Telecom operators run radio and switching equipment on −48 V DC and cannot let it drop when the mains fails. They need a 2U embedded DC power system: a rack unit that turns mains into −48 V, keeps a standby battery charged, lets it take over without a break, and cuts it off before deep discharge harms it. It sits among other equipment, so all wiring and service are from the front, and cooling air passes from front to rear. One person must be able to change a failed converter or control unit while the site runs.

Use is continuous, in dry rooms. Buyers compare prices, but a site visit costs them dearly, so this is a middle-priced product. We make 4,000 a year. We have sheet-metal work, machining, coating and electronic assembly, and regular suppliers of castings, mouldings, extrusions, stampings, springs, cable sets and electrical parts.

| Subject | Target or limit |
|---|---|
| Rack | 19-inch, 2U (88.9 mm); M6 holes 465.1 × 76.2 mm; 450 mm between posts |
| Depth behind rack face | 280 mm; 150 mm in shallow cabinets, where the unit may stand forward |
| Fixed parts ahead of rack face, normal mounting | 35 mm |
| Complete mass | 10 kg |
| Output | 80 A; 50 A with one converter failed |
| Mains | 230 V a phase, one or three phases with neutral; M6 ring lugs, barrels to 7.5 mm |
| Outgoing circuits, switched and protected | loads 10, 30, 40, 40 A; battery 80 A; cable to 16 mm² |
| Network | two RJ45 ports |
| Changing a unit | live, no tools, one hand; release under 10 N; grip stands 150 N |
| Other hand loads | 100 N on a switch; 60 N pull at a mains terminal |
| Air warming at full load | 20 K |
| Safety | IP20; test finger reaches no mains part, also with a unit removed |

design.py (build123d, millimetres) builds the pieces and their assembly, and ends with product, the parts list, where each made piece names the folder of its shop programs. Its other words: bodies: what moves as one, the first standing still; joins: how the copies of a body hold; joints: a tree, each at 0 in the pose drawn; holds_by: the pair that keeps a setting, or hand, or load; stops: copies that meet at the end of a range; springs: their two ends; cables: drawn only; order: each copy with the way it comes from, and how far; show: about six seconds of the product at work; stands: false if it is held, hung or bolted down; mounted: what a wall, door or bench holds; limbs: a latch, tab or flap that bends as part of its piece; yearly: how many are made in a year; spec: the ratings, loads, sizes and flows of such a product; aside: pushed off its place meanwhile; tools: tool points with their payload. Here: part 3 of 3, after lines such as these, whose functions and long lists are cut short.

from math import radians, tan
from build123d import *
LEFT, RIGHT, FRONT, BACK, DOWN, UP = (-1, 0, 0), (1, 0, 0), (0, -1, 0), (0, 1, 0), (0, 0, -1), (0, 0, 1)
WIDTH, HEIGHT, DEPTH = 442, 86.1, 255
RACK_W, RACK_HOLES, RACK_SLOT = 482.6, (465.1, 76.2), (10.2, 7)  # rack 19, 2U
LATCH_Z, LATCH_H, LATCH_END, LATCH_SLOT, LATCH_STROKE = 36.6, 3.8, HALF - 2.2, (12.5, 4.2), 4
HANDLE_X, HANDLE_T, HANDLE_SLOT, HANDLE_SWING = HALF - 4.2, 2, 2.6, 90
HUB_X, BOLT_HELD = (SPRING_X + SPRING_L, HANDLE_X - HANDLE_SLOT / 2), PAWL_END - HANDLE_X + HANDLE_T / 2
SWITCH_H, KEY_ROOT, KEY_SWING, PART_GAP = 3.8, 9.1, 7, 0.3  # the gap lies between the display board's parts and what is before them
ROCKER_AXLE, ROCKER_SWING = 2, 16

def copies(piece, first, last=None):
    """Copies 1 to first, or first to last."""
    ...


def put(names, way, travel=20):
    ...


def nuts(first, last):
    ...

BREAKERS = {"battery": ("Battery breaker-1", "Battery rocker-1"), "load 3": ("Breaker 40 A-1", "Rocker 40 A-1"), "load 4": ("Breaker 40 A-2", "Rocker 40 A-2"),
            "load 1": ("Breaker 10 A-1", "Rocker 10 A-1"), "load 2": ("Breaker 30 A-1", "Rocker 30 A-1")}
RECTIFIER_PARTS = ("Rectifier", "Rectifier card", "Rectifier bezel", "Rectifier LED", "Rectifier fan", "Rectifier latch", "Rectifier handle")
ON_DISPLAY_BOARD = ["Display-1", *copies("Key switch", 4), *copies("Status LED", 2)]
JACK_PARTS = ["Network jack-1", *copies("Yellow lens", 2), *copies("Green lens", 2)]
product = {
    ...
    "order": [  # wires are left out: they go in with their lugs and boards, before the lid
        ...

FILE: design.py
        {"group": "negative bar", "steps": [{"put": ["Negative busbar-1"]}, put("Insulator-2", BACK), put("Board screw-16", FRONT), put("Clinch nut-1", DOWN)]},
        {"put": ["@negative bar"], "path": [[0, 14, 0], [0, 0, 60]]}, put("Bar screw-2", BACK), *nuts(3, 4), put(copies("Bar screw", 10, 11), BACK),
        {"put": ["Battery link-1"], "path": [[0, 14, 0], [0, 0, 80]]}, *nuts(6, 6), put("Bar screw-4", UP),
        put("Contactor-1", UP, 90), put(copies("Toothed washer", 2), UP), put(copies("Contactor nut", 2), UP),
        {"put": ["Contactor link-1"], "path": [[0, 14, 0], [0, 0, 40]]}, *nuts(5, 5),
        {"group": "shunt", "steps": [{"put": ["Shunt-1"]}, put(copies("Sense fuse", 2), UP)]},

        put("@shunt", UP, 40), put("Fused lug-1", UP, 40), put(copies("Bar screw", 5, 7), UP),
        put("Rear wall-1", BACK, 30), put(copies("Chassis screw", 10, 12), DOWN), put(copies("Chassis screw", 13, 14), LEFT),
        put(copies("Chassis screw", 15, 16), RIGHT), put(copies("Long screw", 7, 8), BACK),
        put("Lid-1", UP, 30), put(copies("Chassis screw", 17, 19), LEFT), put(copies("Chassis screw", 20, 22), RIGHT),
        put(copies("Chassis screw", 23, 26), BACK), put(copies("Chassis screw", 27, 32) + copies("Long screw", 12, 14), UP),
        put("Ear-1", LEFT), put(copies("Ear screw", 4), LEFT), put("Ear-2", RIGHT), put(copies("Ear screw", 5, 8), RIGHT),
        put("Earth washer-1", FRONT), put("Lock washer-1", FRONT), put("Earth screw-1", FRONT), put("AC cover-1", FRONT), put("Cover screw-1", FRONT),
        {"group": "display", "steps": [{"put": ["Display board-1"]}, put(ON_DISPLAY_BOARD, FRONT)]},
        {"group": "bezel", "steps": [{"put": ["Controller bezel-1"]}, put("Latch-1", BACK, 35), put("Latch spring-1", BACK, 25), put("Latch rod-1", RIGHT, 30),
                                     put("Keypad-1", BACK, 35), put("@display", BACK, 35), put(copies("Display screw", 2), BACK)]},
        {"group": "controller board", "steps": [{"put": ["Controller board-1"]}, put(JACK_PARTS, UP, 30), put("Sensor header-1", UP), put("Sensor header-2", UP),
                                                *[put([f"Signal terminal-{i}", f"Signal button-{i}"], UP) for i in (1, 2, 3)]]},
        {"group": "controller", "steps": [{"put": ["Controller tray-1"]}, put(copies("Low standoff", 4), DOWN), put("Spring anchor-1", RIGHT),
                                          put("@controller board", UP, 45), put(copies("Short screw", 4), UP), put("Handle spring-1", UP, 45), put("@bezel", FRONT, 35),
                                          {**put("Handle-1", FRONT, 40), "aside": {"Latch-1": [-LATCH_STROKE, 0, 0]}}, put("Handle pin-1", RIGHT)]},
        put("@controller", FRONT, 230),
        *[put([f"{part}-{i}" for part in RECTIFIER_PARTS], FRONT, 230) for i in (1, 2, 3)],
    ],
    "show": [
        {"move": {name: ROCKER_SWING for name in BREAKERS}, "seconds": 0.8},
        {"light": True, "move": {f"fan {i}": 1080 for i in (1, 2, 3)}, "seconds": 1.5, "steady": True},
        {"move": {"enter": KEY_SWING}, "seconds": 0.2}, {"move": {"enter": 0}, "seconds": 0.2},
        {"move": {"rectifier 3 latch": LATCH_STROKE, "controller latch": LATCH_STROKE}, "seconds": 0.5},
        {"move": {"rectifier 3 handle": HANDLE_SWING, "controller handle": HANDLE_SWING}, "seconds": 0.4},
        {"move": {"rectifier 3 latch": BOLT_HELD, "controller latch": BOLT_HELD}, "seconds": 0.2},
        {"move": {"rectifier 3": 150, "controller": 110}, "seconds": 1.2},
        {"move": {"rectifier 3": 0, "controller": 0}, "seconds": 1},
        {"move": {"rectifier 3 handle": 0, "controller handle": 0}, "seconds": 0.5},
        {"move": {"rectifier 3 latch": 0, "controller latch": 0}, "seconds": 0.3},
    ],
    "stands": False,
    "mounted": copies("Ear", 2),
    "spec": {
        "size": [RACK_W, None, HEIGHT], "grams": 8500, "volts": 230, "watts": 4800, "ip": 20,  # volts a phase; watts are the output
        "mates": [["Ear-1", "rack 19 2U"], ["Network jack-1", "RJ45 jack"]],
        "swap": {"pull": FRONT, "grip": "Handle-1", "release": "controller latch", "tools": False},
        "loads": [{"on": "Rocker 40 A-2", "newtons": 100, "way": BACK}, {"on": "Handle-1", "newtons": 150, "way": FRONT},
                  {"joint": "controller handle", "newtons": 30}, {"on": "Pole screw-1", "newtons": 60, "way": FRONT}],
        "air": {"in": FRONT, "watts": 200, "rise": 15},
        "amps": {"Return busbar-1": 90, "Negative busbar-1": 90, "Battery link-1": 80, "Contactor link-1": 80, "AC contact-4": 25},
        "live": {name: 230 for name in copies("AC contact", 4) + copies("Pole screw", 4) + copies("Pole nut", 4)},
    },
}
